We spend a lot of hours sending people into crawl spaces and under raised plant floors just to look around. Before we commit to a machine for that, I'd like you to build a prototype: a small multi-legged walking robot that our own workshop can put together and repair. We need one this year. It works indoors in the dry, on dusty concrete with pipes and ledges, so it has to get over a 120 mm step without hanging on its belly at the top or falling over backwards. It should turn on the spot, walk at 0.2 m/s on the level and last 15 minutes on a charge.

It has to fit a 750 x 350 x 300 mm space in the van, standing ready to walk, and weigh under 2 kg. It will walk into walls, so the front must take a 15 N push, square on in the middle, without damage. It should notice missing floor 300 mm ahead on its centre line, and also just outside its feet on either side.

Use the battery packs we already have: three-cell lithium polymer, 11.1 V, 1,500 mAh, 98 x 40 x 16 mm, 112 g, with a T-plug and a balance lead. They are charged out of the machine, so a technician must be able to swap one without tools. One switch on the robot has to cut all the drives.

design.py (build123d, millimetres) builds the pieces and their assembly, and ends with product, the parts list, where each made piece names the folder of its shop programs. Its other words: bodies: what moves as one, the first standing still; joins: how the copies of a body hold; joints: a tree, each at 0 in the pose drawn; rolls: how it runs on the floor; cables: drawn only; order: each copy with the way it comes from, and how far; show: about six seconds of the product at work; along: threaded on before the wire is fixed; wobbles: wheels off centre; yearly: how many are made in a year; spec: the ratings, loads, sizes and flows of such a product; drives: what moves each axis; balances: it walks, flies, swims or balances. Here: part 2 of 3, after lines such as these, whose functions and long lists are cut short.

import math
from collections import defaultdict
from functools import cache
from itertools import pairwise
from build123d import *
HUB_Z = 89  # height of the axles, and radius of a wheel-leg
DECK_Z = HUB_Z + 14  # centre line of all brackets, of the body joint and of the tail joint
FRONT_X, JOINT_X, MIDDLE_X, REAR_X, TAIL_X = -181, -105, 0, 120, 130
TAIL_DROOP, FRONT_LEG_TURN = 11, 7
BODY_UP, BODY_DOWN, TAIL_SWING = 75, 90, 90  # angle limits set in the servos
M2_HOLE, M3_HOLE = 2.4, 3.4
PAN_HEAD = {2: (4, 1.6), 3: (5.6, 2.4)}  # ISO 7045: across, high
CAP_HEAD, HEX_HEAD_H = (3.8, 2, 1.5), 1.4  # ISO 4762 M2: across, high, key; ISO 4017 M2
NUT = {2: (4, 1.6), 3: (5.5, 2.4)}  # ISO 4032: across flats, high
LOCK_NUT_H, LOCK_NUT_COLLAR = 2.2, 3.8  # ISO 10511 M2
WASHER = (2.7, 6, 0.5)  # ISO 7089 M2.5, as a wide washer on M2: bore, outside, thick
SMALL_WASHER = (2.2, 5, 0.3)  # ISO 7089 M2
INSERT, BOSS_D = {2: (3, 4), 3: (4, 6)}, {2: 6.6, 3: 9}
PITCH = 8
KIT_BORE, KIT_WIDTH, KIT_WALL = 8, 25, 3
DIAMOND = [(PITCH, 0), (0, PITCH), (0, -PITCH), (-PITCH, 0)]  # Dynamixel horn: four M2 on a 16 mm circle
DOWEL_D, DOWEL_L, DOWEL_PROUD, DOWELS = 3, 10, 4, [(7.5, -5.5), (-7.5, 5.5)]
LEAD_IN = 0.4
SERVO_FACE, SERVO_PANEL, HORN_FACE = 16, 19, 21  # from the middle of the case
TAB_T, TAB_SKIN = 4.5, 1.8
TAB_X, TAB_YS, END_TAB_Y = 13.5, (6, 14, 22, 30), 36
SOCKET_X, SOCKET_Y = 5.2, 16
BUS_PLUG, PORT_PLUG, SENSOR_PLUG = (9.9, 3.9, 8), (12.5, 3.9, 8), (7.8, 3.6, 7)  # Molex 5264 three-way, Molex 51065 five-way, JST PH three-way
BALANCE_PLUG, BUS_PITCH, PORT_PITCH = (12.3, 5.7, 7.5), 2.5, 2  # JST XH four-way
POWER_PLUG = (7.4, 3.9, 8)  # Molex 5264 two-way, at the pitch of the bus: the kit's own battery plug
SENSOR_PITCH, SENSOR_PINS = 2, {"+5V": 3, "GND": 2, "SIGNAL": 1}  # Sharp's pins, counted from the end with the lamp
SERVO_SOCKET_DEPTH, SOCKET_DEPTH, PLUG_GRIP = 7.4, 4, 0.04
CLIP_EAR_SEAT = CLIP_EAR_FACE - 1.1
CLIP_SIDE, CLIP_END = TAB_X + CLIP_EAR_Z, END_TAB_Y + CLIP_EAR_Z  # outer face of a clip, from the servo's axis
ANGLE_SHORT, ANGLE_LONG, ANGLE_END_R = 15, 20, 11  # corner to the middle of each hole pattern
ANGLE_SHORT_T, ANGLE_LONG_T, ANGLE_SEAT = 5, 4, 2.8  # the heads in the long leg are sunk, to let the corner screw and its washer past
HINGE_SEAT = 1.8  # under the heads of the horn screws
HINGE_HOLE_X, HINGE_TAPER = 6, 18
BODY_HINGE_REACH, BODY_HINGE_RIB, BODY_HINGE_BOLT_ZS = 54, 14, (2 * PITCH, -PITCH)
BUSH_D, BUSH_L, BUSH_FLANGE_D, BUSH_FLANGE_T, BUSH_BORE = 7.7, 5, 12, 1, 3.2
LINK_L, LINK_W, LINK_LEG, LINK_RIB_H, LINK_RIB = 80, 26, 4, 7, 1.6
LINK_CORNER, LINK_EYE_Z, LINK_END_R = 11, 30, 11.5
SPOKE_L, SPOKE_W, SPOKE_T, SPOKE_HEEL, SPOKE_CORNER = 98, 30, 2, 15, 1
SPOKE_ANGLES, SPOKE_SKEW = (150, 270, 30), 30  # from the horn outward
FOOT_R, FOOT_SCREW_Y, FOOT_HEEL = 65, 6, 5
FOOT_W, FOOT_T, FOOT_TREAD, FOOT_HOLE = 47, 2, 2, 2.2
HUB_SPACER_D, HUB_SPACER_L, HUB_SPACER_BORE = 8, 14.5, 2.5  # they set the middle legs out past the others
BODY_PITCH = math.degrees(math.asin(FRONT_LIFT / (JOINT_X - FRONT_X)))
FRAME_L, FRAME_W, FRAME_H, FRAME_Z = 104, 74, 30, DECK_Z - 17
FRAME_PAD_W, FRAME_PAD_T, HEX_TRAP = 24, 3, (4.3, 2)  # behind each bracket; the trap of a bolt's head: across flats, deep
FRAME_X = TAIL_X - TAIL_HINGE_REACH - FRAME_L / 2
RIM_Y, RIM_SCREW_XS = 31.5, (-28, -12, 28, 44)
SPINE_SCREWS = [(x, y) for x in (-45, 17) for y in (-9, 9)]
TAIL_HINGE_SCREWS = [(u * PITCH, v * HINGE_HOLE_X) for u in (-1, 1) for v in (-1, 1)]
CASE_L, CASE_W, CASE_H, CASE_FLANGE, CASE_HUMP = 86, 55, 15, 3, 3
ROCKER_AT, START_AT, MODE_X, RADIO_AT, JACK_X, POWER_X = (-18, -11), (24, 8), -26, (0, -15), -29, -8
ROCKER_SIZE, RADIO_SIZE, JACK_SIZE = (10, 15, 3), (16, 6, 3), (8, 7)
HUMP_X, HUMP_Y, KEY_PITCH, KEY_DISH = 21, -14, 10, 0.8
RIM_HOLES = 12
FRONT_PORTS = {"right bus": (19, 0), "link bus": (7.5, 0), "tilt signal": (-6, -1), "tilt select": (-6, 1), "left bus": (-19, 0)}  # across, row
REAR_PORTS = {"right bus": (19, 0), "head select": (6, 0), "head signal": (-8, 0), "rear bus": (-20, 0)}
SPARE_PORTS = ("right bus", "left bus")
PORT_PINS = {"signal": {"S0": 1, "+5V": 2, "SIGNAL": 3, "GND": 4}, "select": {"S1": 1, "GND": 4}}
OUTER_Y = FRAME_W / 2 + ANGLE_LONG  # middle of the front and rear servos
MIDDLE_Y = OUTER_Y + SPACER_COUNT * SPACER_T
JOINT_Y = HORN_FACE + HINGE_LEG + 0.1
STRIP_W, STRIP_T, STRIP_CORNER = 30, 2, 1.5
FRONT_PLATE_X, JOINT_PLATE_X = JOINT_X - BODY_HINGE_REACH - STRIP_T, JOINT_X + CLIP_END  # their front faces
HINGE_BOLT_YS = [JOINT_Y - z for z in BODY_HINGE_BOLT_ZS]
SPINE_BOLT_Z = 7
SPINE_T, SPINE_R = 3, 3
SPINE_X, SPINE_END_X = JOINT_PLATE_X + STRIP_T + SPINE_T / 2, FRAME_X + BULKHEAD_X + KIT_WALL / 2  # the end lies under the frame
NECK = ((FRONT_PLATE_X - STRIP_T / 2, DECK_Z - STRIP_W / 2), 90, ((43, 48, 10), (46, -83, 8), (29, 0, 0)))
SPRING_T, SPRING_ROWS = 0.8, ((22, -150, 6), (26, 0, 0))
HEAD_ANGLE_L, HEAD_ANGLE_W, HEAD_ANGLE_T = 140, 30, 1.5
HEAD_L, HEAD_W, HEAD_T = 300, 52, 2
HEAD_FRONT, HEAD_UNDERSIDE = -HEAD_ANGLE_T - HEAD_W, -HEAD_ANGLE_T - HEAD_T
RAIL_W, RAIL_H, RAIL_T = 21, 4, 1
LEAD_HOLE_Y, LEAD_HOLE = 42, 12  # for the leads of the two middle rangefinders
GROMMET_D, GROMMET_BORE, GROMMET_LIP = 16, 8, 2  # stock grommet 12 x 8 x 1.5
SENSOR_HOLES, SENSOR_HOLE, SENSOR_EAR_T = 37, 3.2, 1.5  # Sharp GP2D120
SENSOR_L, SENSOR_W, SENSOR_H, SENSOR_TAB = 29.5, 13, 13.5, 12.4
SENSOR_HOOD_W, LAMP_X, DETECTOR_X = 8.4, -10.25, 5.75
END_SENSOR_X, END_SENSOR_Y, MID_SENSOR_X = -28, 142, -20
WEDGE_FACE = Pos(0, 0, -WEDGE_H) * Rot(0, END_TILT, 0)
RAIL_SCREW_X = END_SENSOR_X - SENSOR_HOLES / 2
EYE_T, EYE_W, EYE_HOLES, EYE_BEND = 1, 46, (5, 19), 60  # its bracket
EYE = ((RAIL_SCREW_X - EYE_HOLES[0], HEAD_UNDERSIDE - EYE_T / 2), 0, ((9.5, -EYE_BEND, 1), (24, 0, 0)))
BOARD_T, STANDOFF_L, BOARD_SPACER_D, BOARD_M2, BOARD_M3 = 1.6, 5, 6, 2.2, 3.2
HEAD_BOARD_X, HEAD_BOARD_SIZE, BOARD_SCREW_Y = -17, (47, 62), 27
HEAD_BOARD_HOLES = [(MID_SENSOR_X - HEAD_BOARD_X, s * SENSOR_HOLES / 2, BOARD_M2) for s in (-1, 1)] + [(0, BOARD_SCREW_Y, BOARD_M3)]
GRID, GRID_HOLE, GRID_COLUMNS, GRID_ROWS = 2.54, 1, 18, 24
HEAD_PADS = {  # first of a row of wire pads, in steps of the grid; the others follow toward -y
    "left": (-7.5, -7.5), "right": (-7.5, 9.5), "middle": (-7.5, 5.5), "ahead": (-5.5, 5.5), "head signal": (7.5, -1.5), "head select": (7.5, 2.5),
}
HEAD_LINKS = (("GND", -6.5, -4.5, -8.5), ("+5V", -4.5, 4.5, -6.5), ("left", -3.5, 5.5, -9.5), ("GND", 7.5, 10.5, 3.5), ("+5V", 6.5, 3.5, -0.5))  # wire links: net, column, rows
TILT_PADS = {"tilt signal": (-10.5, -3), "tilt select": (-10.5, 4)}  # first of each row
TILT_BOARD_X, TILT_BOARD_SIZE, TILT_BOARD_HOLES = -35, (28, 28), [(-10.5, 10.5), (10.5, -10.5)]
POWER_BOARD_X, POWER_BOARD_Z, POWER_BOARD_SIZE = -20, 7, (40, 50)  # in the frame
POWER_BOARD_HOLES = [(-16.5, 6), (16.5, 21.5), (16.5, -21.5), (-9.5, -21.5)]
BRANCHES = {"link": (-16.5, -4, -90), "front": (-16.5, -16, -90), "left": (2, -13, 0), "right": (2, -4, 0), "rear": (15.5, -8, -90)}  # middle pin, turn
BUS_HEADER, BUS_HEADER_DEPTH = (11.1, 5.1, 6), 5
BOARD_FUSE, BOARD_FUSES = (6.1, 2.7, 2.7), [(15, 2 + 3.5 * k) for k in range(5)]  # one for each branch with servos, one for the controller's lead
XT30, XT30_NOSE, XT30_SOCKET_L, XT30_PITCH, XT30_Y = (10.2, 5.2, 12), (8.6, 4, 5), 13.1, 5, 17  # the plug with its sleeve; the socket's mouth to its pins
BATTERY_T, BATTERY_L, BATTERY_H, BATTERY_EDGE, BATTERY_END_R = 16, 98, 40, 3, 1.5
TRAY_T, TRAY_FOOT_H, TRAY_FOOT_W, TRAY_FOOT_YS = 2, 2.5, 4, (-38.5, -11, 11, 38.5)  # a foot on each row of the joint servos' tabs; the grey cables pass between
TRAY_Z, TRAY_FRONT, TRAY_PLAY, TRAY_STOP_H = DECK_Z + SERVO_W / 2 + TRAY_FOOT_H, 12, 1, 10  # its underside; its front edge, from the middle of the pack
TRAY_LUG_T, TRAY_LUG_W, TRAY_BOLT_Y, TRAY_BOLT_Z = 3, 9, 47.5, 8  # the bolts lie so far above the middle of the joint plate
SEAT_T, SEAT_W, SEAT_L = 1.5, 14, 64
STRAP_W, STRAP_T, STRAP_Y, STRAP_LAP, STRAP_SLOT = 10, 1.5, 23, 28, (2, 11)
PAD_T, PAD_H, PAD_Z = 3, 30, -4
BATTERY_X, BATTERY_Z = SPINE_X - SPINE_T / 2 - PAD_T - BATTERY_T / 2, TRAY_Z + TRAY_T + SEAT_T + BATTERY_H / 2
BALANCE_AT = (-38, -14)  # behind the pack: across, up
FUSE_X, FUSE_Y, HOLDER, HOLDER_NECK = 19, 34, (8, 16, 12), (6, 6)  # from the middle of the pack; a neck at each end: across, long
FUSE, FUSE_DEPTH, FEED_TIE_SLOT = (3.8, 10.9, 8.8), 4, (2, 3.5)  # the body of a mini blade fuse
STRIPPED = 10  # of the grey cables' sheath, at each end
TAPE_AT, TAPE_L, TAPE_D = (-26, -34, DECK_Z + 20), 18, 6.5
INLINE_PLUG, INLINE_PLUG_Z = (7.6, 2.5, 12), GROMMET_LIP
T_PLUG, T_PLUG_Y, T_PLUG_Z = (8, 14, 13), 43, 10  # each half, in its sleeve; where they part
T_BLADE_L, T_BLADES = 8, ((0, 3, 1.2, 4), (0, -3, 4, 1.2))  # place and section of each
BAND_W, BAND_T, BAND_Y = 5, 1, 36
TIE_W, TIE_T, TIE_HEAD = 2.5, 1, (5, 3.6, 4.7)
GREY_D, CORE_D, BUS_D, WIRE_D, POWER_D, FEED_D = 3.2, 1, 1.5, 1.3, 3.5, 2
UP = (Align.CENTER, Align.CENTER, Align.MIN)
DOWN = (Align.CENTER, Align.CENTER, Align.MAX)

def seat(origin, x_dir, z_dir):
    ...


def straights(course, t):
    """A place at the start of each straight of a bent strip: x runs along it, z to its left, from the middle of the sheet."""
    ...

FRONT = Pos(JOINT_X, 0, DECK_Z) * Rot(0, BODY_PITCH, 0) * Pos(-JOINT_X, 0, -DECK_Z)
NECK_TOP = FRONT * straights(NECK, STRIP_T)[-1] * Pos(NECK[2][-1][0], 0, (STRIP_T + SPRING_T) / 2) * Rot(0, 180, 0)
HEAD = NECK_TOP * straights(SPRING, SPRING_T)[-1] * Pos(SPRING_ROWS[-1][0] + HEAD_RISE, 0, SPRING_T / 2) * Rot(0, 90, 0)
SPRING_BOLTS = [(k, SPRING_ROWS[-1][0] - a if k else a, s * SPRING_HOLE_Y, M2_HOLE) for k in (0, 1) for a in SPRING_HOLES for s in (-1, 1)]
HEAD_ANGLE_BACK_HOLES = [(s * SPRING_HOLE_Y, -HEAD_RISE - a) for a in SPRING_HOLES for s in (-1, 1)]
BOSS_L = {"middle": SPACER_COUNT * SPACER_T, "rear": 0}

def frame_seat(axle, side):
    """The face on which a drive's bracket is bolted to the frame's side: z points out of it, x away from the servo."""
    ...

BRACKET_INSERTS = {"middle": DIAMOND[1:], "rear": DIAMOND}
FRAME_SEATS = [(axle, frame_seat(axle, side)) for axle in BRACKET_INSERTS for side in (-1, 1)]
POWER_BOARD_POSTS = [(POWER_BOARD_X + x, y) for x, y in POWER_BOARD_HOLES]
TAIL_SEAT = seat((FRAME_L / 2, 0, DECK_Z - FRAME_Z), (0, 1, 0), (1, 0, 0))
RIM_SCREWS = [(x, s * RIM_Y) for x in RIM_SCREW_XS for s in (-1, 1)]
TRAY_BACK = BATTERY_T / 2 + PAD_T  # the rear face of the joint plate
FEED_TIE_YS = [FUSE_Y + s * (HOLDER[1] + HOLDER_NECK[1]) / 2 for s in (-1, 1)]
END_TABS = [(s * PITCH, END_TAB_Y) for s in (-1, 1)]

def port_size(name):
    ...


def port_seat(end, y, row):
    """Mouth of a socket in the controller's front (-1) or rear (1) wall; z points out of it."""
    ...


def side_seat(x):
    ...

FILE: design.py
@cache
def make_controller():
    with BuildPart() as case:
        with BuildSketch():
            RectangleRounded(CASE_L, CASE_W, 2.5)
        extrude(amount=CASE_H)
        fillet(case.edges().group_by(Axis.Z)[-1], 2)
        with BuildSketch(Plane.XY.offset(CASE_FLANGE)):  # humps over the switch and the lamps
            with Locations((-HUMP_X, HUMP_Y), (HUMP_X, HUMP_Y)):
                RectangleRounded(24, 26, 2)
        extrude(amount=CASE_H + CASE_HUMP - CASE_FLANGE)
        chamfer(case.edges().group_by(Axis.Z)[-1], 1)
        with BuildSketch():
            RectangleRounded(FRAME_L, FRAME_W, 2)
            with GridLocations(PITCH, 2 * RIM_Y, RIM_HOLES, 2):
                Circle(M2_HOLE / 2, mode=Mode.SUBTRACT)
            with GridLocations(CASE_L + 9, PITCH, 2, 6):
                Circle(M2_HOLE / 2, mode=Mode.SUBTRACT)
            with GridLocations(PITCH, FRAME_W, RIM_HOLES, 2):
                Rectangle(4.2, 3, mode=Mode.SUBTRACT)
        extrude(amount=CASE_FLANGE)
        top, pad_y = Plane.XY.offset(CASE_H), START_AT[1]
        keys = [(MODE_X, pad_y, 5.5), (*START_AT, 5.5), *[(u * KEY_PITCH, pad_y + v * KEY_PITCH, 4.5) for u, v in ((-1, 0), (1, 0), (0, 1), (0, -1))]]
        case_screws = [(x, y) for x in (-37, 37) for y in (-10, 22)]
        with BuildSketch(top):  # dishes of the six keys, the dot between them, and the seats of the case screws
            for x, y, r in keys + [(0, pad_y, 1.5)] + [(x, y, 2.4) for x, y in case_screws]:
                with Locations((x, y)):
                    Circle(r)
        extrude(amount=-KEY_DISH, mode=Mode.SUBTRACT)
        with Locations(*[(x, y, CASE_H - KEY_DISH) for x, y, r in keys if (x, y) != START_AT]):
            Cylinder(2, 1.6, align=UP)
        with Locations(*[(x, y, CASE_H - KEY_DISH) for x, y in case_screws]):
            Cylinder(1.8, KEY_DISH, align=UP)
            Box(2.2, 0.5, KEY_DISH, align=UP, mode=Mode.SUBTRACT)
            Box(0.5, 2.2, KEY_DISH, align=UP, mode=Mode.SUBTRACT)
        with Locations((HUMP_X, HUMP_Y, CASE_H + CASE_HUMP)):  # lamp windows
            with GridLocations(10, 5, 2, 4):
                Box(5, 2, 0.6, align=DOWN, mode=Mode.SUBTRACT)
        with Locations((*ROCKER_AT, CASE_H + CASE_HUMP)):
            Box(*ROCKER_SIZE, align=DOWN, mode=Mode.SUBTRACT)
        with Locations((*RADIO_AT, CASE_H)):
            Box(*RADIO_SIZE, align=DOWN, mode=Mode.SUBTRACT)
        sockets = [(port_seat(end, *place), port_size(name)) for end, ports in ((-1, FRONT_PORTS), (1, REAR_PORTS)) for name, place in ports.items()]
        for at, size in sockets + [(side_seat(POWER_X), POWER_PLUG), (side_seat(POWER_X + 12), BUS_PLUG), (side_seat(JACK_X), JACK_SIZE)]:
            with Locations(at):
                Box(*size[:2], SOCKET_DEPTH, align=DOWN, mode=Mode.SUBTRACT)
    return case.part


@cache
def make_power_switch():
    with BuildPart() as switch:
        Box(*ROCKER_SIZE, align=DOWN)
        Box(*ROCKER_SIZE[:2], 0.5, align=UP)
        with BuildSketch(Plane.YZ):
            Polygon((-5.5, 0), (5.5, 0), (5.5, 3), (0, 1.5), (-5.5, 1.5), align=None)
        extrude(amount=3.5, both=True)
    return switch.part


@cache
def make_start_key():
    with BuildPart() as key:
        Cylinder(2.5, 1.8, align=UP)
        fillet(key.edges().sort_by(Axis.Z)[-1], 0.6)
    return key.part


@cache
def make_radio_socket():
    with BuildPart() as socket:
        Box(*RADIO_SIZE, align=DOWN)
        with GridLocations(GRID, GRID, 5, 1):
            Box(1, 1, 2, align=DOWN, mode=Mode.SUBTRACT)
    return socket.part


@cache
def make_serial_jack():
    with BuildPart() as jack:
        Box(*JACK_SIZE, SOCKET_DEPTH, align=DOWN)
        Cylinder(3, 1.5, align=UP)
        with Locations((0, 0, 1.5)):
            Cylinder(1.75, SOCKET_DEPTH, align=DOWN, mode=Mode.SUBTRACT)
    return jack.part


@cache
def make_plug(size):
    """Crimp housing; z = 0 is its nose, and the lead leaves at the top."""
    with BuildPart() as plug:
        Box(size[0] + PLUG_GRIP, size[1] + PLUG_GRIP, size[2], align=UP)
        chamfer(plug.edges().group_by(Axis.Z)[0], LEAD_IN)
        chamfer(plug.edges().filter_by(Axis.Z).group_by(Axis.Y)[-1], 0.6)  # the key
    return plug.part


@cache
def make_header(size, plug, depth):
    """A board's socket for such a plug; z = 0 is its mouth."""
    with BuildPart() as header:
        Box(*size, align=DOWN)
        Box(*plug[:2], depth, align=DOWN, mode=Mode.SUBTRACT)
    return header.part


@cache
def make_board_fuse():
    with BuildPart() as fuse:
        Box(*BOARD_FUSE, align=UP)
    return fuse.part


@cache
def make_xt30_plug():
    with BuildPart() as plug:
        add(make_plug(XT30_NOSE))
        with Locations((0, 0, XT30_NOSE[2])):
            Box(*XT30, align=UP)
    return plug.part


SENSOR_SOCKET = seat((0, -SENSOR_TAB, 2.8), (1, 0, 0), (0, -1, 0))


@cache
def make_rangefinder():
    """Sharp GP2D120 and GP2D12, which share their case: its back lies on z = 0, and it looks along z."""
    with BuildPart() as sensor:
        with BuildSketch():
            SlotCenterToCenter(SENSOR_HOLES, 7.5)
            with GridLocations(SENSOR_HOLES, 1, 2, 1):
                Circle(SENSOR_HOLE / 2, mode=Mode.SUBTRACT)
        extrude(amount=SENSOR_EAR_T)
        Box(SENSOR_L, SENSOR_W, 7, align=UP)
        for x, length in ((LAMP_X, 9), (DETECTOR_X, 18)):  # hoods of the lamp and of the detector
            with Locations((x, 0)):
                Box(length, SENSOR_HOOD_W, SENSOR_H, align=UP)
        Box(SENSOR_L, SENSOR_HOOD_W, SENSOR_H - 2, align=UP)
        with BuildSketch(Plane.XY.offset(SENSOR_H)):
            with Locations((LAMP_X, 0)):
                Circle(3)
            with Locations((DETECTOR_X, 0)):
                RectangleRounded(15, 6, 1)
        extrude(amount=-1, mode=Mode.SUBTRACT)
        Box(10, SENSOR_TAB, 5.6, align=(Align.CENTER, Align.MAX, Align.MIN))
        with Locations(SENSOR_SOCKET):
            Box(*SENSOR_PLUG[:2], SOCKET_DEPTH, align=DOWN, mode=Mode.SUBTRACT)
    return sensor.part


@cache
def make_battery():
    with BuildPart() as pack:
        Box(BATTERY_T, BATTERY_L, BATTERY_H)
        fillet(pack.edges().filter_by(Axis.Y), BATTERY_EDGE)
        fillet(pack.faces().filter_by(Axis.Y).edges(), BATTERY_END_R)
    return pack.part


@cache
def make_t_plug(male):
    """The halves part at z = 0: the pack's lies below, the robot's above, with its blades pointing down."""
    with BuildPart() as plug:
        Box(*T_PLUG, align=UP if male else DOWN)
        fillet(plug.edges().filter_by(Axis.Z), 2)
        with BuildSketch():
            for x, y, width, height in T_BLADES:
                with Locations((x, y)):
                    Rectangle(width + male * PLUG_GRIP, height + male * PLUG_GRIP)
        extrude(amount=-T_BLADE_L, mode=Mode.ADD if male else Mode.SUBTRACT)
    return plug.part


@cache
def make_fuse_holder():
    """In-line holder that lies on z = 0; its leads leave the two necks along y."""
    across, length = HOLDER_NECK
    with BuildPart() as holder:
        Box(*HOLDER, align=UP)
        fillet(holder.edges().filter_by(Axis.Z), 1)
        with Locations((0, 0, across / 2)):
            Cylinder(across / 2 - 0.05, HOLDER[1] + 2 * length, rotation=(90, 0, 0))
        with Locations((0, 0, HOLDER[2])):
            Box(*FUSE[:2], FUSE_DEPTH, align=DOWN, mode=Mode.SUBTRACT)
    return holder.part


def tie(bundle, head):
    """A cable tie drawn tight round this section, with its head on one of the sides."""
    with BuildPart() as strap:
        with BuildSketch():
            offset(bundle, amount=TIE_T)
        extrude(amount=TIE_W / 2, both=True)
        with Locations(head):
            Box(*TIE_HEAD, align=(Align.CENTER, Align.MIN, Align.CENTER))
        extrude(bundle, amount=TIE_W, both=True, mode=Mode.SUBTRACT)
    return strap.part


@cache
def make_battery_strap():
    """Runs round the pack and through the tray's slots, and closes on itself behind the pack."""
    with BuildSketch() as bundle:
        with Locations((0, BATTERY_H / 2)):
            Rectangle(BATTERY_T, BATTERY_H + SEAT_T + TRAY_T, align=(Align.CENTER, Align.MAX))
        fillet(bundle.vertices().group_by(Axis.Y)[-1], BATTERY_EDGE)
    with BuildPart() as strap:
        with BuildSketch():
            offset(bundle.sketch, amount=STRAP_T)
            with Locations((BATTERY_T / 2, 0)):
                Rectangle(2 * STRAP_T, STRAP_LAP, align=(Align.MIN, Align.CENTER))
            add(bundle.sketch, mode=Mode.SUBTRACT)
        extrude(amount=STRAP_W / 2, both=True)
    return strap.part


@cache
def make_lead_band():
    """Holds the pack's own half of the T-plug to the pack, and comes out with it."""
    x, z, plug = BATTERY_T / 2 - BATTERY_EDGE, BATTERY_H / 2 - BATTERY_EDGE, T_PLUG[1] / 2 - 2
    front = -x - STRAP_T - T_PLUG[0]
    with BuildSketch() as bundle:
        Polygon((-x, -z), (x, -z), (x, z), (-x, z), (front, T_PLUG_Z + plug), (front, T_PLUG_Z - plug), align=None)
        offset(amount=BATTERY_EDGE)
    with BuildPart() as band:
        with BuildSketch():
            offset(bundle.sketch, amount=BAND_T)
            add(bundle.sketch, mode=Mode.SUBTRACT)
        extrude(amount=BAND_W / 2, both=True)
    return band.part


@cache
def make_feed_tie():
    """Draws a neck of the fuse holder down on the tray's shelf, and the black lead up under it."""
    neck = HOLDER_NECK[0] / 2
    with BuildSketch() as bundle:
        Polygon((-neck, TRAY_T + neck), (-neck, -FEED_D), (neck, -FEED_D), (neck, TRAY_T + neck), align=None)
        with Locations((0, TRAY_T + neck)):
            Circle(neck)
    return tie(bundle.sketch, Pos(neck, TRAY_T / 2) * Rot(0, 0, -90))


@cache
def make_neck_tie():
    """Gathers the two grey cables on the back of the neck."""
    y, flat = STRIP_W / 2, STRIP_T / 2
    with BuildSketch() as bundle:
        Polygon((-y, -flat), (y, -flat), (y, flat), (-3, flat + GREY_D + 1), (-12, flat + GREY_D + 1), (-y, flat + 2), align=None)
    return tie(bundle.sketch, Pos(0, -flat) * Rot(0, 0, 180))


@cache
def make_grommet():
    """Its groove takes the head's angle; z = 0 is the top of the groove."""
    with BuildPart() as grommet:
        with Locations((0, 0, GROMMET_LIP / 2), (0, 0, -HEAD_ANGLE_T - GROMMET_LIP / 2)):
            Cylinder(GROMMET_D / 2, GROMMET_LIP)
        fillet(grommet.edges(), 0.8)
        Cylinder(LEAD_HOLE / 2, HEAD_ANGLE_T, align=DOWN)
        Cylinder(GROMMET_BORE / 2, 2 * (HEAD_ANGLE_T + GROMMET_LIP), mode=Mode.SUBTRACT)
    return grommet.part


@cache
def make_inline_plug():
    with BuildPart() as plug:
        Box(*INLINE_PLUG, align=UP)
        with GridLocations(GRID, 1, 3, 1):
            Cylinder(WIRE_D / 2 + 0.1, INLINE_PLUG[2], align=UP, mode=Mode.SUBTRACT)
    return plug.part


@cache
def make_screw(d, length):
    across, high = PAN_HEAD[d]
    with BuildPart() as screw:
        Cylinder(across / 2, high, align=UP)
        fillet(screw.edges().sort_by(Axis.Z)[-1], high / 2)
        Cylinder(d / 2, length, align=DOWN)
        with BuildSketch(Plane.XY.offset(high)):
            Rectangle(d, d / 4)
            Rectangle(d / 4, d)
        extrude(amount=-high / 2, mode=Mode.SUBTRACT)
    return screw.part


@cache
def make_cap_screw(length):
    across, high, key = CAP_HEAD
    with BuildPart() as screw:
        Cylinder(across / 2, high, align=UP)
        Cylinder(1, length, align=DOWN)
        with BuildSketch(Plane.XY.offset(high)):
            RegularPolygon(key / 2, 6, major_radius=False)
        extrude(amount=-high / 2, mode=Mode.SUBTRACT)
    return screw.part


@cache
def make_hex_bolt(length):
    with BuildPart() as bolt:
        with BuildSketch():
            RegularPolygon(NUT[2][0] / 2, 6, major_radius=False)
        extrude(amount=HEX_HEAD_H)
        Cylinder(1, length, align=DOWN)
    return bolt.part


@cache
def make_insert(d):
    across, length = INSERT[d]
    with BuildPart() as insert:
        Cylinder(across / 2, length, align=DOWN)
        Cylinder(d / 2, length, align=DOWN, mode=Mode.SUBTRACT)
    return insert.part


@cache
def make_dowel(length):
    with BuildPart() as dowel:
        Cylinder(DOWEL_D / 2, length, align=UP)
        chamfer(dowel.edges().filter_by(GeomType.CIRCLE), 0.3)
    return dowel.part


@cache
def make_nut(d, height=None):
    with BuildPart() as nut:
        with BuildSketch():
            RegularPolygon(NUT[d][0] / 2, 6, major_radius=False, rotation=30 if height else 0)
            Circle(d / 2, mode=Mode.SUBTRACT)
        extrude(amount=height or NUT[d][1])
    return nut.part


@cache
def make_lock_nut():
    with BuildPart() as nut:
        add(make_nut(2))
        Cylinder(LOCK_NUT_COLLAR / 2, LOCK_NUT_H, align=UP)
        Cylinder(1, LOCK_NUT_H, align=UP, mode=Mode.SUBTRACT)
    return nut.part


@cache
def make_ring(bore, outside, height):
    """A washer or a plain spacer."""
    with BuildPart() as ring:
        Cylinder(outside / 2, height, align=UP)
        Cylinder(bore / 2, height, align=UP, mode=Mode.SUBTRACT)
    return ring.part


# ================================================================ Where each copy stands, and the order in which it goes in

places, bodies = defaultdict(list), {"body": []}
joins, joints, drives = [], [], []
OVER = Rot(180, 0, 0)


def toward(at, *way):
    return [round(v, 5) for v in (at * Pos(*way)).position - at.position]


def point(at, *spot):
    return [round(v, 3) for v in (at * Pos(*spot)).position]


def copy(piece, body, at):
    places[piece].append(at)
    name = f"{piece}-{len(places[piece])}"
    bodies.setdefault(body, []).append(name)
    return name


def put(names, way=None, travel=20):
    return [{"put": [names] if isinstance(names, str) else names, **({"from": way, "travel": travel} if way else {})}]


def aside(name, steps, way, travel=40):
    """Builds a group on the bench and brings it in."""
    return [{"group": name, "steps": steps}, *put("@" + name, way, travel)]


def onto(piece, body, face, spots, travel=10):
    """Copies that stand on a face at these spots, and come along its z."""
    return put([copy(piece, body, face * Pos(x, y)) for x, y in spots], toward(face, 0, 0, 1), travel)


def pressed(piece, body, face, spots, host, travel=8):
    """Inserts or dowels that are pressed into the host."""
    steps = onto(piece, body, face, spots, travel)
    joins.extend([name, host, "press"] for name in steps[0]["put"])
    return steps


def screws(body, face, spots, d, length, kind="Screw"):
    return onto(f"{kind} M{d}x{length}", body, face, spots, length + 2)


def bolts(body, face, spots, d, length, grip, washers=0, nut=None, kind="Screw"):
    """Screws from a face with nuts behind the grip; one washer lies under the head, a second under the nut."""
    t, back = WASHER[2], face * Pos(0, 0, -grip) * Rot(0, 180, 0)
    steps = onto("Washer", body, face, spots, 3) if washers else []
    steps += screws(body, face * Pos(0, 0, t * (washers > 0)), spots, d, length, kind)
    behind, tip = [(-x, y) for x, y in spots], length - grip + 0.5
    steps += onto("Washer", body, back, behind, tip) if washers > 1 else []
    return steps + onto(nut or f"Nut M{d}", body, back * Pos(0, 0, t * (washers > 1)), behind, tip)


def plug_in(piece, size, body, mouth, depth, socket):
    """Pushes a plug into a socket; gives the step, and where its lead leaves it: body, point, way out, way along the row of pins."""
    name = copy(piece, body, mouth * Pos(0, 0, -depth))
    joins.append([name, socket, "press"])
    return put(name, toward(mouth, 0, 0, 1), size[2] + 2), (body, point(mouth, 0, 0, size[2] - depth), toward(mouth, 0, 0, 1), toward(mouth, 1, 0, 0))


lead_ends = {}


def clipped_servo(name, at, case_body, horn_body, side, horn_angle=0, sockets=(-1, 1), clip_screws=DIAMOND[:3]):
    """A servo with its plugs and a clip, on its side (-1 or 1) or on its end (0). Gives the steps, the clip's place and the servo's two copies."""
    pair = [copy("Servo", case_body, at), copy("Horn", horn_body, at * Rot(0, 0, horn_angle))]
    if side:
        clip, tabs, spin = at * seat((side * CLIP_SIDE, TAB_YS[1], 0), (0, 0, 1), (-side, 0, 0)), [(side * TAB_X, y) for y in TAB_YS[0:3:2]], 0
    else:
        clip, tabs, spin = at * seat((0, CLIP_END, 0), (0, 0, 1), (0, -1, 0)), END_TABS, 90
    outward, nut_z = toward(clip, 0, 0, -1), SERVO_FACE - TAB_SKIN
    steps = put(pair)
    steps += put([copy("Nut M2", case_body, at * Pos(x, y, z) * Rot(0, 0, spin)) for x, y in tabs for z in (nut_z - NUT[2][1], -nut_z)], outward, 6)
    plate = copy("Servo clip", case_body, clip)
    loaded = put(plate) + pressed("Insert M2", case_body, clip * OVER, [(x, -y) for x, y in clip_screws], plate)
    steps += aside(f"{name} clip", loaded, outward, 15)
    steps += screws(case_body, at * Pos(0, 0, CLIP_EAR_SEAT), tabs, 2, 6)
    steps += screws(case_body, at * Rot(0, 180, 0) * Pos(0, 0, CLIP_EAR_SEAT), [(-x, y) for x, y in tabs], 2, 6)
    for k in sockets:
        step, lead_ends[name, k] = plug_in("Bus plug", BUS_PLUG, case_body, at * Pos(k * SOCKET_X, SOCKET_Y, -SERVO_PANEL) * OVER, SERVO_SOCKET_DEPTH, pair[0])
        steps += step
    return steps, clip, pair


def to_clip(body, clip, plate_t, length, spots=DIAMOND[:3], kind="Screw"):
    """Screws through a plate into the inserts of a clip."""
    return screws(body, clip * OVER * Pos(0, 0, plate_t), [(x, -y) for x, y in spots], 2, length, kind)


def pivot(at, case_body, horn_body):
    """Closes a hinge on its servo: four screws into the horn, and the idler bush with its screw."""
    back = at * Pos(0, 0, -SERVO_PANEL) * OVER
    steps = screws(horn_body, at * Pos(0, 0, HORN_FACE + HINGE_SEAT), DIAMOND, 2, 6)
    return steps + onto("Idler bush", case_body, back, [(0, 0)], 8) + screws(case_body, back * Pos(0, 0, BUSH_L + BUSH_FLANGE_T), [(0, 0)], 3, 12)


# One AX-12 at 12 V: 1.5 N m at stall, a fifth of it in steady work, 59 rpm without load
STALL, STEADY, SPEED = 1.5, 0.3, 354


def driven(name, on, moves, at, axis, by, span=None):
    joints.append({"name": name, "type": "hinge", "on": on, "moves": moves, "at": list(at), "axis": axis, **({"range": span} if span else {})})
    for k in range(0, len(by), 2):  # the body joint has two servos side by side, whose torques add
        drives.append({"joint": name, "by": by[k : k + 2], "rated": STEADY, "peak": STALL, "speed": SPEED, "brake": False})


def wheel_leg(name, at, horn_angle, spacers):
    """Three shod spokes and the spacers are threaded on the four hub screws on the bench, and go to the horn as one."""
    inward, hub = toward(at, 0, 0, -1), at * Pos(0, 0, HORN_FACE + spacers * HUB_SPACER_L)
    layers = []
    for layer, angle in enumerate(SPOKE_ANGLES):
        middle, skew = hub * Rot(0, 0, angle) * Pos(0, 0, (layer + 0.5) * SPOKE_T), (horn_angle - angle) % 90
        lying = middle * OVER if skew > SPOKE_SKEW else middle
        foot, sole = middle * Pos(FOOT_R, 0, 0), SPOKE_T + 2 * FOOT_T
        shod = put(copy("Skew spoke" if skew else "Spoke", name, lying * Pos(0, 0, -SPOKE_T / 2)))
        shod += put(copy("Foot", name, foot), toward(foot, 1, 0, 0), 30)
        shod += bolts(name, foot * Pos(0, 0, sole / 2), [(0, -FOOT_SCREW_Y), (0, FOOT_SCREW_Y)], 2, 10, sole, washers=2, nut="Lock nut")  # rubber keeps no preload
        layers.append(aside(f"{name} spoke {layer + 1}", shod, inward, 30))
    steps, face = layers.pop(), hub * Rot(0, 0, horn_angle) * Pos(0, 0, 3 * SPOKE_T)
    steps += onto("Washer", name, face, DIAMOND, 3) + screws(name, face * Pos(0, 0, WASHER[2]), DIAMOND, 2, 25) if spacers else screws(name, face, DIAMOND, 2, 10)
    steps += layers[1] + layers[0]
    steps += onto("Hub spacer", name, hub * Rot(0, 0, horn_angle) * OVER, DIAMOND, 25) if spacers else []
    return aside(name, steps, toward(at, 0, 0, 1), 20)


SIDES = {"left": -1, "right": 1}
wheel_legs = defaultdict(list)


def drive_servo(axle, hand, x, y, body, clip_toward, horn_angle, sockets=(-1, 1)):
    """An upright servo with its horn outward; its wheel-leg goes on last of all. Sockets are counted along x."""
    s, name = SIDES[hand], f"{axle} {hand} leg"
    frame, turn = (FRONT, s * (FRONT_LEG_TURN - BODY_PITCH)) if body == "front" else (Pos(), 0)
    at = frame * seat((x, s * y, HUB_Z), (-s, 0, 0), (0, s, 0))
    steps, clip, pair = clipped_servo(name, at, body, name, -s * clip_toward, horn_angle + turn, [-s * k for k in sockets], DIAMOND[:3] if body == "front" else DIAMOND)
    lead_ends.update({(axle, hand, k): lead_ends[name, -s * k] for k in sockets})
    wheel_legs[axle].extend(wheel_leg(name, at * Rot(0, 0, turn), horn_angle, axle == "middle"))
    driven(name, body, name, point(at, 0, 0, HORN_FACE), [0, -1, 0], pair)
    return steps, clip


# ---- Body frame, tail joint and tail
FRAME = Pos(FRAME_X, 0, FRAME_Z)
CONTROLLER, FLOOR = FRAME * Pos(0, 0, FRAME_H), FRAME * OVER
body_frame = copy("Body frame", "body", FRAME)
order = put(body_frame) + pressed("Insert M3", "body", FLOOR, SPINE_SCREWS, body_frame) + pressed("Insert M2", "body", CONTROLLER, RIM_SCREWS, body_frame)
order += pressed("Insert M2", "body", FRAME * TAIL_SEAT, TAIL_HINGE_SCREWS, body_frame)
for axle, wall in FRAME_SEATS:
    order += pressed("Insert M2", "body", FRAME * wall, BRACKET_INSERTS[axle], body_frame)
    order += pressed("Dowel", "body", FRAME * wall * Pos(0, 0, DOWEL_PROUD - DOWEL_L), DOWELS, body_frame)
order += pressed("Insert M2", "body", FRAME * Pos(0, 0, POWER_BOARD_Z), POWER_BOARD_POSTS, body_frame)
TAIL_HINGE = seat((TAIL_X, 0, DECK_Z), (0, 0, -1), (0, -1, 0))
order += put(copy("Tail hinge", "body", TAIL_HINGE), [1, 0, 0]) + screws("body", FRAME * TAIL_SEAT * Pos(0, 0, KIT_WALL), TAIL_HINGE_SCREWS, 2, 8)

TAIL = Pos(TAIL_X, 0, DECK_Z) * Rot(0, TAIL_DROOP, 0)
TAIL_SERVO = TAIL_HINGE * Rot(0, 0, -TAIL_DROOP)
steps, clip, pair = clipped_servo("tail", TAIL_SERVO, "tail", "body", 0, TAIL_DROOP, (-1,), DIAMOND)
backward = toward(TAIL, 1, 0, 0)

# The straight 1.5 mm key of these cap screws passes through the holes in the link's far leg, which are still empty
steps += put(copy("Tail link", "tail", TAIL * Pos(CLIP_END + LINK_L / 2, 0, -LINK_EYE_Z)), backward) + to_clip("tail", clip, LINK_LEG, 8, DIAMOND, "Cap screw")
steps += put(copy("Tail link", "tail", TAIL * Pos(CLIP_END + 1.5 * LINK_L, 0, -LINK_EYE_Z) * Rot(0, 0, 180)), backward)
steps += bolts("tail", TAIL * seat((CLIP_END + LINK_L + LINK_LEG, 0, 0), (0, 1, 0), (1, 0, 0)), DIAMOND, 2, 16, 2 * LINK_LEG, kind="Cap screw")
steps += put(copy("Tail link", "tail", TAIL * seat((CLIP_END + 2 * LINK_L, 0, 0), (0, 1, 0), (1, 0, 0))), backward)
last_leg = TAIL * seat((CLIP_END + 2 * LINK_L - LINK_LEG, 0, 0), (0, 0, 1), (-1, 0, 0))
# The last four are driven from the open end of the fork: three by their heads, the long one by its nut
steps += bolts("tail", last_leg * Pos(0, 0, -LINK_LEG - KIT_WALL) * OVER, DIAMOND[1:], 2, 10, LINK_LEG + KIT_WALL)
steps += bolts("tail", last_leg, DIAMOND[:1], 2, 25, LINK_LEG + KIT_WALL, kind="Hex bolt")
order += aside("tail", steps, backward) + pivot(TAIL_HINGE, "tail", "body")
driven("tail", "body", "tail", (TAIL_X, 0, DECK_Z), [0, -1, 0], pair[::-1], [TAIL_DROOP - TAIL_SWING, TAIL_DROOP + TAIL_SWING])

# ---- Middle and rear drives, each on an angle bracket
for hand, s in SIDES.items():
    for axle, x, y, d, horn_angle, sockets in (("middle", MIDDLE_X, MIDDLE_Y, 1, 30, (-1, 1)), ("rear", REAR_X, OUTER_Y, -1, 60, (-1, 1) if s > 0 else (-1,))):
        steps, clip = drive_servo(axle, hand, x, y, "body", d, horn_angle, sockets)
        steps += put(copy("Angle bracket", "body", seat((x + d * CLIP_SIDE, s * (y - ANGLE_LONG), DECK_Z), (d, 0, 0), (0, 0, d * s))), [d, 0, 0])
        steps += to_clip("body", clip, ANGLE_SEAT, 8, DIAMOND)
        wall = FRAME * frame_seat(axle, s)
        if BOSS_L[axle]:  # a long bolt is lowered into the frame and pushed out through its boss
            inside = wall * Pos(*DIAMOND[0], HEX_TRAP[1] - KIT_WALL - FRAME_PAD_T - BOSS_L[axle]) * Rot(0, 0, 30) * OVER
            order += [{"put": [copy("Hex bolt M2x30", "body", inside)], "path": [toward(inside, 0, 0, 45), [0, 0, 40]]}]
        order += aside(f"{axle} {hand} drive", steps, [0, s, 0])
        order += onto("Small washer", "body", wall * Pos(0, 0, ANGLE_SHORT_T), DIAMOND)
        face = wall * Pos(0, 0, ANGLE_SHORT_T + SMALL_WASHER[2])
        order += screws("body", face, BRACKET_INSERTS[axle], 2, 10)
        order += onto("Nut M2", "body", face, DIAMOND[:1]) if BOSS_L[axle] else []

# ---- Power board
POWER_BOARD = FRAME * Pos(POWER_BOARD_X, 0, POWER_BOARD_Z)
power_board = copy("Power board", "body", POWER_BOARD)
mouths = {name: POWER_BOARD * Pos(x, y, BOARD_T + BUS_HEADER[2]) * Rot(0, 0, turn) for name, (x, y, turn) in BRANCHES.items()}
headers = {name: copy("Bus header", "body", mouth) for name, mouth in mouths.items()}
inlet = POWER_BOARD * seat((-POWER_BOARD_SIZE[0] / 2, XT30_Y, BOARD_T + XT30[1] / 2), (0, -1, 0), (-1, 0, 0))
xt30_socket = copy("XT30 socket", "body", inlet)
soldered = [*headers.values(), xt30_socket, *[copy("Board fuse", "body", POWER_BOARD * Pos(x, y, BOARD_T)) for x, y in BOARD_FUSES]]
joins += [[part, power_board, "solder"] for part in soldered]
order += aside("power board", put(power_board) + put(soldered, [0, 0, 1], 10), [0, 0, 1])
order += screws("body", POWER_BOARD * Pos(0, 0, BOARD_T), POWER_BOARD_HOLES, 2, 6)
for name, mouth in mouths.items():
    step, lead_ends["branch", name] = plug_in("Bus plug", BUS_PLUG, "body", mouth, BUS_HEADER_DEPTH, headers[name])
    order += step
step, lead_ends["feed"] = plug_in("XT30 plug", (*XT30[:2], XT30_NOSE[2] + XT30[2]), "body", inlet, XT30_NOSE[2], xt30_socket)
order += step

# ---- Body joint: two servos on the joint plate, coupled by the front plate
AHEAD = toward(FRONT, -1, 0, 0)
joint_plate, joint_pairs = copy("Joint plate", "body", seat((JOINT_PLATE_X, 0, DECK_Z), (0, 1, 0), (1, 0, 0))), []
spine = copy("Spine", "body", Pos())  # bolted on before the servos shut its nuts in
fore = put(joint_plate) + put(spine, [1, 0, 0])
fore += bolts("body", seat((SPINE_X + SPINE_T / 2, 0, DECK_Z), (0, 0, 1), (1, 0, 0)), [(-SPINE_BOLT_Z, 0), (SPINE_BOLT_Z, 0)], 3, 8, STRIP_T + SPINE_T)
for hand, s in SIDES.items():
    at = seat((JOINT_X, s * JOINT_Y, DECK_Z), (0, 0, -s), (0, -s, 0))
    steps, clip, pair = clipped_servo(f"{hand} joint", at, "body", "front", 0, -s * BODY_PITCH, (-1,), DIAMOND[1:])
    turned = FRONT * at
    bracket, web = copy("Body hinge", "front", turned), turned * seat((0, -BODY_HINGE_REACH, 0), (1, 0, 0), (0, -1, 0))
    loaded = put(bracket) + pressed("Insert M2", "front", web, [(u * HINGE_HOLE_X, z) for u in (-1, 1) for z in BODY_HINGE_BOLT_ZS], bracket)
    steps += aside(f"{hand} hinge", loaded, AHEAD, 30) + pivot(turned, "body", "front")
    fore += aside(f"{hand} joint", steps, [-1, 0, 0]) + to_clip("body", clip, STRIP_T, 6, DIAMOND[1:])
    joint_pairs += pair
driven("body joint", "body", "front", (JOINT_X, 0, DECK_Z), [0, 1, 0], joint_pairs, [round(-BODY_DOWN - BODY_PITCH, 1), round(BODY_UP - BODY_PITCH, 1)])

axle = put(copy("Front plate", "front", FRONT * seat((FRONT_PLATE_X, 0, DECK_Z), (0, 1, 0), (1, 0, 0))))
for hand, s in SIDES.items():
    steps, clip = drive_servo("front", hand, FRONT_X, OUTER_Y, "front", 1, 30, (-1, 1) if s < 0 else (-1,))
    axle += aside(f"front {hand} drive", steps, AHEAD) + to_clip("front", clip, STRIP_T, 6)
fore += aside("front axle", axle, AHEAD)
breast = FRONT * seat((FRONT_PLATE_X, 0, DECK_Z), (0, 1, 0), (-1, 0, 0))
inner, outer = ([(s * y, v * HINGE_HOLE_X) for s in (-1, 1) for v in (-1, 1)] for y in HINGE_BOLT_YS)
fore += screws("front", breast, outer, 2, 6)
neck = copy("Neck", "front", FRONT)
fore += put(neck, AHEAD) + screws("front", breast * Pos(0, 0, STRIP_T), inner, 2, 8)

# ---- Accelerometer and controller
TILT_BOARD = Pos(TILT_BOARD_X, 0, FRAME_Z + STANDOFF_L)
steps = put(copy("Tilt board", "body", TILT_BOARD)) + onto("Standoff", "body", TILT_BOARD * OVER, [(x, -y) for x, y in TILT_BOARD_HOLES])
steps += screws("body", TILT_BOARD * Pos(0, 0, BOARD_T), TILT_BOARD_HOLES, 2, 4)
fore += aside("accelerometer", steps, [0, 0, 1], 10)
fore += screws("body", TILT_BOARD * Pos(0, 0, -STANDOFF_L - SPINE_T) * OVER, [(x, -y) for x, y in TILT_BOARD_HOLES], 2, 5)
order += aside("fore body", fore, [0, 0, -1], 60)
order += screws("body", FLOOR * Pos(0, 0, SPINE_T), SPINE_SCREWS, 3, 8)

controller = [
    copy("Controller", "body", CONTROLLER),
    copy("Power switch", "body", CONTROLLER * Pos(*ROCKER_AT, CASE_H + CASE_HUMP)),
    copy("Start key", "body", CONTROLLER * Pos(*START_AT, CASE_H - KEY_DISH)),
    copy("Radio socket", "body", CONTROLLER * Pos(*RADIO_AT, CASE_H)),
    copy("Serial jack", "body", CONTROLLER * side_seat(JACK_X)),
]
order += put(controller, [0, 0, 1], 30)
order += screws("body", CONTROLLER * Pos(0, 0, CASE_FLANGE), RIM_SCREWS, 2, 6)
for end, ports in ((-1, FRONT_PORTS), (1, REAR_PORTS)):
    for name, place in ports.items():
        if name not in SPARE_PORTS:
            step, lead_ends[end, name] = plug_in("Bus plug" if "bus" in name else "Port plug", port_size(name), "body", CONTROLLER * port_seat(end, *place), SOCKET_DEPTH, controller[0])
            order += step
step, lead_ends["power"] = plug_in("Power plug", POWER_PLUG, "body", CONTROLLER * side_seat(POWER_X), SOCKET_DEPTH, controller[0])
order += step

# ---- Battery and fuse
BATTERY, TRAY, ACROSS = Pos(BATTERY_X, 0, BATTERY_Z), Pos(BATTERY_X, 0, TRAY_Z), Rot(90, 0, 0)
HOLDER_AT = TRAY * Pos(FUSE_X, FUSE_Y, TRAY_T)
tray, battery_seat, holder = copy("Battery tray", "body", TRAY), copy("Battery seat", "body", TRAY * Pos(0, 0, TRAY_T)), copy("Fuse holder", "body", HOLDER_AT)
feed_ties = [copy("Feed tie", "body", TRAY * Pos(FUSE_X, y, 0) * ACROSS) for y in FEED_TIE_YS]
steps = put(tray) + put([battery_seat, holder], [0, 0, 1]) + [{"put": feed_ties, "in_place": "tied"}]
steps += plug_in("Fuse", FUSE, "body", HOLDER_AT * Pos(0, 0, HOLDER[2]), FUSE_DEPTH, holder)[0]
order += aside("tray", steps, [0, 0, 1], 60)
lugs, lug_bolts = seat((BATTERY_X + TRAY_BACK + TRAY_LUG_T, 0, DECK_Z + TRAY_BOLT_Z), (0, 1, 0), (1, 0, 0)), [(-TRAY_BOLT_Y, 0), (TRAY_BOLT_Y, 0)]
order += onto("Small washer", "body", lugs, lug_bolts, 3)
order += bolts("body", lugs * Pos(0, 0, SMALL_WASHER[2]), lug_bolts, 2, 8, SMALL_WASHER[2] + TRAY_LUG_T + STRIP_T)
battery_pad = copy("Battery pad", "body", BATTERY * seat((BATTERY_T / 2, 0, PAD_Z), (0, 1, 0), (1, 0, 0)))
order += put(battery_pad, [-1, 0, 0])
PLUG_AT = BATTERY * seat((-(BATTERY_T + T_PLUG[0]) / 2 - STRAP_T, T_PLUG_Y, T_PLUG_Z), (-1, 0, 0), (0, 1, 0))
BALANCE = BATTERY * Pos((BATTERY_T + BALANCE_PLUG[1] + PLUG_GRIP) / 2, *BALANCE_AT) * Rot(0, 0, -90)
battery, battery_plug, balance_plug = copy("Battery", "body", BATTERY), copy("Battery plug", "body", PLUG_AT), copy("Balance plug", "body", BALANCE)
band, feed_plug = copy("Lead band", "body", BATTERY * Pos(0, BAND_Y, 0) * ACROSS), copy("Feed plug", "body", PLUG_AT)
straps = [copy("Battery strap", "body", BATTERY * Pos(0, s * STRAP_Y, 0) * ACROSS) for s in (-1, 1)]
order += aside("pack", put([battery, battery_plug, balance_plug]) + [{"put": [band], "in_place": "tied"}], [0, 0, 1], 50)
order += [{"put": straps, "in_place": "tied"}] + put(feed_plug, [0, 1, 0], T_BLADE_L + 2)
joins += [[battery_pad, spine, "glue"], [battery_seat, tray, "glue"]]  # self-adhesive foam
joins += [[strap, held, "tie"] for strap in straps for held in (battery, tray)] + [[band, held, "tie"] for held in (battery, battery_plug)]
joins += [[feed_tie, held, "tie"] for feed_tie in feed_ties for held in (holder, tray)]
joins.append([feed_plug, battery_plug, "press"])


# ---- Head
def rangefinder(name, at, kind="Rangefinder"):
    sensor = copy(kind, "front", at)
    step, lead_ends[name] = plug_in("Sensor plug", SENSOR_PLUG, "front", at * SENSOR_SOCKET, SOCKET_DEPTH, sensor)
    return aside(f"{name} rangefinder", put(sensor) + step, toward(at, 0, 0, 1), 20)


EARS = [(-SENSOR_HOLES / 2, 0), (SENSOR_HOLES / 2, 0)]
rising, sinking, underside = toward(HEAD, 0, 0, 1), toward(HEAD, 0, 0, -1), HEAD * Pos(0, 0, HEAD_UNDERSIDE)
head = put(copy("Head angle", "front", HEAD * Rot(0, 180, 0))) + put(copy("Head spring", "front", NECK_TOP), toward(HEAD, 1, 0, 0))
head += bolts("front", HEAD * seat((-HEAD_ANGLE_T, 0, 0), (0, -1, 0), (-1, 0, 0)), HEAD_ANGLE_BACK_HOLES, 2, 6, HEAD_ANGLE_T + SPRING_T)
head += put(copy("Head plate", "front", underside), toward(HEAD, -1, 0, 0), 35)
head += put(copy("Grommet", "front", HEAD * Pos(MID_SENSOR_X, LEAD_HOLE_Y)), rising, 8)
head += put(copy("Head rail", "front", underside * Pos(HEAD_FRONT + RAIL_W / 2, 0, HEAD_T) * Rot(0, 0, 90)), rising)
for hand, s in SIDES.items():
    base = underside * Pos(END_SENSOR_X, s * END_SENSOR_Y, 0)
    at = base * WEDGE_FACE * seat((0, 0, 0), (-s, 0, 0), (0, 0, -1))
    wedge = copy("Sensor wedge", "front", base)
    tilted = put(wedge) + pressed("Insert M2", "front", base, EARS, wedge) + pressed("Insert M2", "front", at, EARS, wedge)
    tilted += rangefinder(hand, at) + onto("Washer", "front", at * Pos(0, 0, SENSOR_EAR_T), EARS, 3)
    tilted += screws("front", at * Pos(0, 0, SENSOR_EAR_T + WASHER[2]), EARS, 2, 6)
    head += aside(f"{hand} sensor", tilted, sinking)
    for ear, rail in zip(EARS, (RAIL_T, 0)):
        head += screws("front", base * Pos(0, 0, HEAD_T + rail), [ear], 2, 6)
at = underside * seat((MID_SENSOR_X, 0, 0), (0, 1, 0), (0, 0, -1))  # its socket faces forward
head += rangefinder("middle", at) + onto("Washer", "front", at * Pos(0, 0, SENSOR_EAR_T), EARS, 3)
for ear, length in zip(EARS, (30, 16)):
    head += screws("front", at * Pos(0, 0, SENSOR_EAR_T + WASHER[2]), [ear], 2, length)
at = HEAD * straights(EYE, EYE_T)[1] * seat((EYE_HOLES[1], 0, -EYE_T / 2), (0, -1, 0), (0, 0, -1))
eye = put(copy("Sensor bracket", "front", HEAD)) + rangefinder("ahead", at, "Far rangefinder")
eye += bolts("front", at * Pos(0, 0, SENSOR_EAR_T), EARS, 2, 6, SENSOR_EAR_T + EYE_T, washers=1)
head += aside("forward sensor", eye, sinking)
head += bolts("front", underside * seat((RAIL_SCREW_X, 0, -EYE_T), (0, 1, 0), (0, 0, -1)), EARS, 2, 6, EYE_T + HEAD_T + RAIL_T)
HEAD_BOARD, posts = HEAD * Pos(HEAD_BOARD_X, 0, STANDOFF_L), [(x, y) for x, y, d in HEAD_BOARD_HOLES]
head += onto("Standoff", "front", HEAD_BOARD * Pos(0, 0, -STANDOFF_L), posts[:2], 28) + onto("Board spacer", "front", HEAD_BOARD * Pos(0, 0, -STANDOFF_L), posts[2:])
head += put(copy("Head board", "front", HEAD_BOARD), rising, 25) + onto("Nut M2", "front", HEAD_BOARD * Pos(0, 0, BOARD_T), posts[:2], 20)
head += bolts("front", HEAD_BOARD * Pos(0, 0, BOARD_T), posts[2:], 3, 16, BOARD_T + STANDOFF_L - HEAD_UNDERSIDE)
order += aside("head", head, toward(NECK_TOP, 0, 0, -1), 20)
order += bolts("front", NECK_TOP * Pos(0, 0, STRIP_T + SPRING_T / 2), [(a, y) for k, a, y, d in SPRING_BOLTS if k == 0], 2, 6, STRIP_T + SPRING_T)
NECK_TIE = FRONT * straights(NECK, STRIP_T)[1] * seat((3, 0, 0), (0, 1, 0), (-1, 0, 0))
neck_tie = copy("Neck tie", "front", NECK_TIE)
order += [{"put": [neck_tie], "in_place": "tied"}] + wheel_legs["front"] + wheel_legs["rear"] + wheel_legs["middle"]
joins.append([neck_tie, neck, "tie"])

# ================================================================ Leads
# 11.1 V: battery (30 A) -> thick leads -> T-plug (30 A) -> 15 A blade fuse -> 1 mm2 leads (15 A) -> XT30 (15 A) -> power board, where the supply divides:
#   four 3 A fuses -> four branches, for eight servos: 12 A with all stalled
#   a 3 A fuse -> 0.34 mm2 leads -> the kit's plug (3 A) -> controller with its fuse and power switch, for itself, the sensors and one servo: 1.75 A at stall
#   The controller's switched supply turns on that board's transistor through the link lead, so its power switch cuts all drives.
#   Walking takes about 3 A and climbing 5 A, since a foot slips before its servo stalls; nine stalled servos and the rest take 13.75 A.
#   The T-plug is pulled apart and the straps are opened to charge the pack, on a balance charger, through its four cell taps.
#   The servos read its voltage and drop their torque at 9.9 V, and the controller sounds its alarm.
# Ground, 11.1 V and data in five branches, each of two servos at most (3 A); each servo holds its own driver and potentiometer:
#   power board -> middle left -> left joint                         power board -> middle right -> right joint
#   power board -> over the body joint -> front left -> front right  power board -> rear right -> over the tail joint -> tail
#   controller's rear socket -> rear left                            controller's front socket -> link lead, without load -> power board
# 5 V, 0.15 A from the controller's ports, each of which has one output:
#   head signal port (S0, 5 V, input, ground) -> four-core grey cable -> head board -> four rangefinders (33 mA each)
#   head select port (S1, ground) -> two-core grey cable -> head board
#   tilt signal port (S0, 5 V, input, ground) and tilt select port (S1, ground) -> six wires in a taped loom -> tilt board, which makes its own 3.3 V
cables = []


def way(body, *spots, at=Pos()):
    return [(body, point(at, *spot)) for spot in spots]


def lead(d, finish, start, between, end):
    """A lead from one terminal to another; each is (body, point, the way that the lead leaves it)."""
    cables.append({"d": d, "finish": finish, "through": [list(start), *map(list, between), [*end[:2], [-v for v in end[2]]]]})


def beside(end, across):
    """The same terminal, so far to one side."""
    return end[0], [a + b for a, b in zip(end[1], across)], end[2]


def pin(plug, number, ways=5, pitch=PORT_PITCH):
    """Where the wire of one pin leaves a plug. Pins are counted along the plug's own row, however it is turned."""
    return beside(plug, [(number - (ways + 1) / 2) * pitch * v for v in plug[3]])


def bus(start, between, end):
    """Ground, supply and data, side by side from plug to plug."""
    for k in (-1, 0, 1):
        first, last = (pin(plug, k + 2, 3, BUS_PITCH) for plug in (start, end))
        lead(BUS_D, BUS, first, [(body, [x, y, z + k * BUS_D]) for body, (x, y, z) in between], last)


BUS, GREY, RED, YELLOW = "black rubber", "#7f8b92 plastic", "#c4261d plastic", "#d2b13a plastic"
COLOURS = {"S0": "#3f7fb5 plastic", "+5V": RED, "SIGNAL": YELLOW, "GND": BUS, "S1": "#e0732a plastic"}
bus(lead_ends[-1, "link bus"], way("body", (-6, 5, 121), (-9, 1, 114), (-2, -3, 109), (8, -4, 111)), lead_ends["branch", "link"])
in_frame = {"left": ((28, -18, 112), (17, -26, 107)), "right": ((29, 2, 112), (18, 20, 107))}
for hand, s in SIDES.items():
    bus(lead_ends["branch", hand], way("body", *in_frame[hand], (10, s * 33, 103), (7, s * 41, 103.5)), lead_ends["middle", hand, 1])
    bus(lead_ends["middle", hand, -1], way("body", (-14, s * 43, 105), (-32, s * 46, 106), (-52, s * 60, 106), (-76, s * 59, 104)), lead_ends[f"{hand} joint", -1])
bus(lead_ends[1, "rear bus"], way("body", (108, -22, 123), (114, -30, 114)), lead_ends["rear", "left", -1])
bus(lead_ends["branch", "rear"], way("body", (49, -2, 112), (57, 17, 107), (66, 27, 104), (76, 28, 104), (97, 28, 104), (106, 28, 104)), lead_ends["rear", "right", -1])
to_joint = way("body", (8, -16, 111), (-4, -16, 109), (-26, -26, 112), (-44, -52, 113), (-64, -61, 113), (-94, -60, 111))
bus(lead_ends["branch", "front"], to_joint + way("front", (-118, -62, 112), (-143, -56, 120), (-162, -35, 126), (-174, -25, 114)), lead_ends["front", "left", 1])
bus(lead_ends["front", "left", -1], way("front", (-184, -15, 102), (-184, 15, 102)), lead_ends["front", "right", -1])
bus(lead_ends["rear", "right", 1], way("body", (131, 31, 114)) + way("tail", (146, 36, 116), (151, 33, 106)), lead_ends["tail", -1])


def pad(name, k):
    column, row = HEAD_PADS[name]
    return "front", point(HEAD_BOARD, column * GRID, (row - k) * GRID, BOARD_T), rising


inline = {name: HEAD * Pos(MID_SENSOR_X, LEAD_HOLE_Y + side * 1.6, INLINE_PLUG_Z) for name, side in (("middle", 1), ("ahead", -1))}
order += [{"put": [copy("Inline plug", "front", at)], "in_place": "threaded"} for at in inline.values()]
for k, (net, number) in enumerate(SENSOR_PINS.items()):
    finish, ends = COLOURS[net], {name: pin(lead_ends[name], number, 3, SENSOR_PITCH) for name in ("left", "right", "middle", "ahead")}
    for hand, s in SIDES.items():  # the left lead takes half a twist under the head, since the two sensors face each other
        over = way("front", (-39 + 2 * k, s * 34, 12 - k), (-41 + 7 * k, s * 66, 9 - 2 * k), (-24 + 5 * k, s * 100, 5 - k), (-14 + 2 * k, s * 112, -4), at=HEAD)
        under = (-22 + 2 * k, 116, -24) if s > 0 else (-22, -117 + 2 * k, -22 - 2 * k)
        lead(WIRE_D, finish, pad(hand, k), over + way("front", under, at=HEAD), ends[hand])
    for name, top, under in (
        ("middle", (-29 + 2 * k, 28, 23 - k), ((-27 + k, 41, -16 - k), (-41 - k, 29, -13 - k), (-44 - k, 13, -9 - k), (-41 - k, 4 - 2 * k, -7))),
        ("ahead", (-26 + 2 * k, 27, 20 - k), ((-24 + k, 37, -22), (-29, 24, -38 - k), (-26, 2 + 2 * k, -43 + 1.5 * k))),
    ):
        upper, contact, lower = way("front", *[((k - 1) * GRID, 0, z) for z in (INLINE_PLUG[2], INLINE_PLUG[2] / 2, -8)], at=inline[name])
        lead(WIRE_D, finish, pad(name, k), way("front", top, at=HEAD) + [(*upper, sinking)], (*contact, rising))
        lead(WIRE_D, finish, (*contact, sinking), [(*lower, sinking)] + way("front", *under, at=HEAD), ends[name])
for net, column, first, last in HEAD_LINKS:
    start, end = (("front", point(HEAD_BOARD, column * GRID, row * GRID, BOARD_T), rising) for row in (first, last))
    lead(WIRE_D, COLOURS.get(net, YELLOW), start, way("front", (column * GRID, (first + last) / 2 * GRID, BOARD_T + 4.5), at=HEAD_BOARD), end)

coils = {
    "head signal": ((84, 32, 126), (101, 25, 129), (118, -2, 132), (136, -27, 131), (156, -33, 131), (162, -18, 131), (140, -9, 127), (120, -8, 125)),
    "head select": ((83, 34, 128), (108, 25, 131), (134, 32, 131), (158, 33, 129), (168, 17, 126), (152, 3, 126), (122, 5, 124)),
}
for k, (name, coil) in enumerate(coils.items()):
    neck_run = way("front", (-181, -6 + 10 * k, 230), (-174 + k, -4 + 7 * k, 207), (-170 + 2 * k, -6 + 6 * k, 175))
    neck_run += [("front", point(NECK_TIE, -9.5 + 4 * k, STRIP_T / 2 + GREY_D / 2 + 0.5, 0), toward(NECK_TIE, 0, 0, 1))]
    slack = way("front", (-155, -15 + 4 * k, 134), (-151, -36 + 4 * k, 125), (-136, -56 + 4 * k, 123), (-112, -56 + 4 * k, 123))
    back = way("body", (-93, -40 + 4 * k, 121.5), (-83, -34 + 3.6 * k, 119.6), (-71, -34 + 3.6 * k, 119.6), (-59, -32 + 3.6 * k, 119.8), (-36, -16 + 4 * k, 125), (-16, 8 + 4 * k, 127), (6, 32 + 3 * k, 128), (45, 31 + 3 * k, 123 + 2 * k), *coil)
    cores, (column, row) = PORT_PINS[name.split()[1]], HEAD_PADS[name]
    top = "front", point(HEAD_BOARD, column * GRID + STRIPPED, (row - (len(cores) - 1) / 2) * GRID, BOARD_T + GREY_D), toward(HEAD, 1, 0, 0)
    bottom = beside(lead_ends[1, name], [STRIPPED, 0, 0])
    lead(GREY_D, GREY, top, neck_run + slack + back, bottom)
    for n, (net, number) in enumerate(cores.items()):  # the cores fan out of the sheath at both ends
        lead(CORE_D, COLOURS[net], pad(name, n), [], (*top[:2], toward(HEAD, -1, 0, 0)))
        lead(CORE_D, COLOURS[net], (*bottom[:2], [-1, 0, 0]), [], pin(lead_ends[1, name], number))

LOOM = seat(TAPE_AT, (0, 1, 0), (1, 0, 0)) * Pos(0, 0, -TAPE_L / 2)
cables.append({"d": TAPE_D, "finish": BUS, "through": [[*end, [1, 0, 0]] for end in way("body", (0, 0, 0), (0, 0, TAPE_L), at=LOOM)]})
loom_wires = [(name, n, *core) for name in TILT_PADS for n, core in enumerate(PORT_PINS[name.split()[1]].items())]
for k, (name, n, net, number) in enumerate(loom_wires):
    x, y = TILT_PADS[name]
    start = "body", point(TILT_BOARD, x, y - n * GRID, BOARD_T), [0, 0, 1]
    u, v = WIRE_D * (k % 3 - 1), WIRE_D * (k // 3 - 0.5)
    taped = [(*end, [1, 0, 0]) for end in way("body", (u, v, 0), (u, v, TAPE_L), at=LOOM)]
    end = pin(lead_ends[-1, name], number)
    loom = way("body", (-48, -14 - k, 107), (-46, -29 + u, 118 + v)) + taped + way("body", (-10, -28 + u, 126 + v), (-8, end[1][1] - 6, end[1][2] + 1))
    lead(WIRE_D, COLOURS[net], start, loom, end)
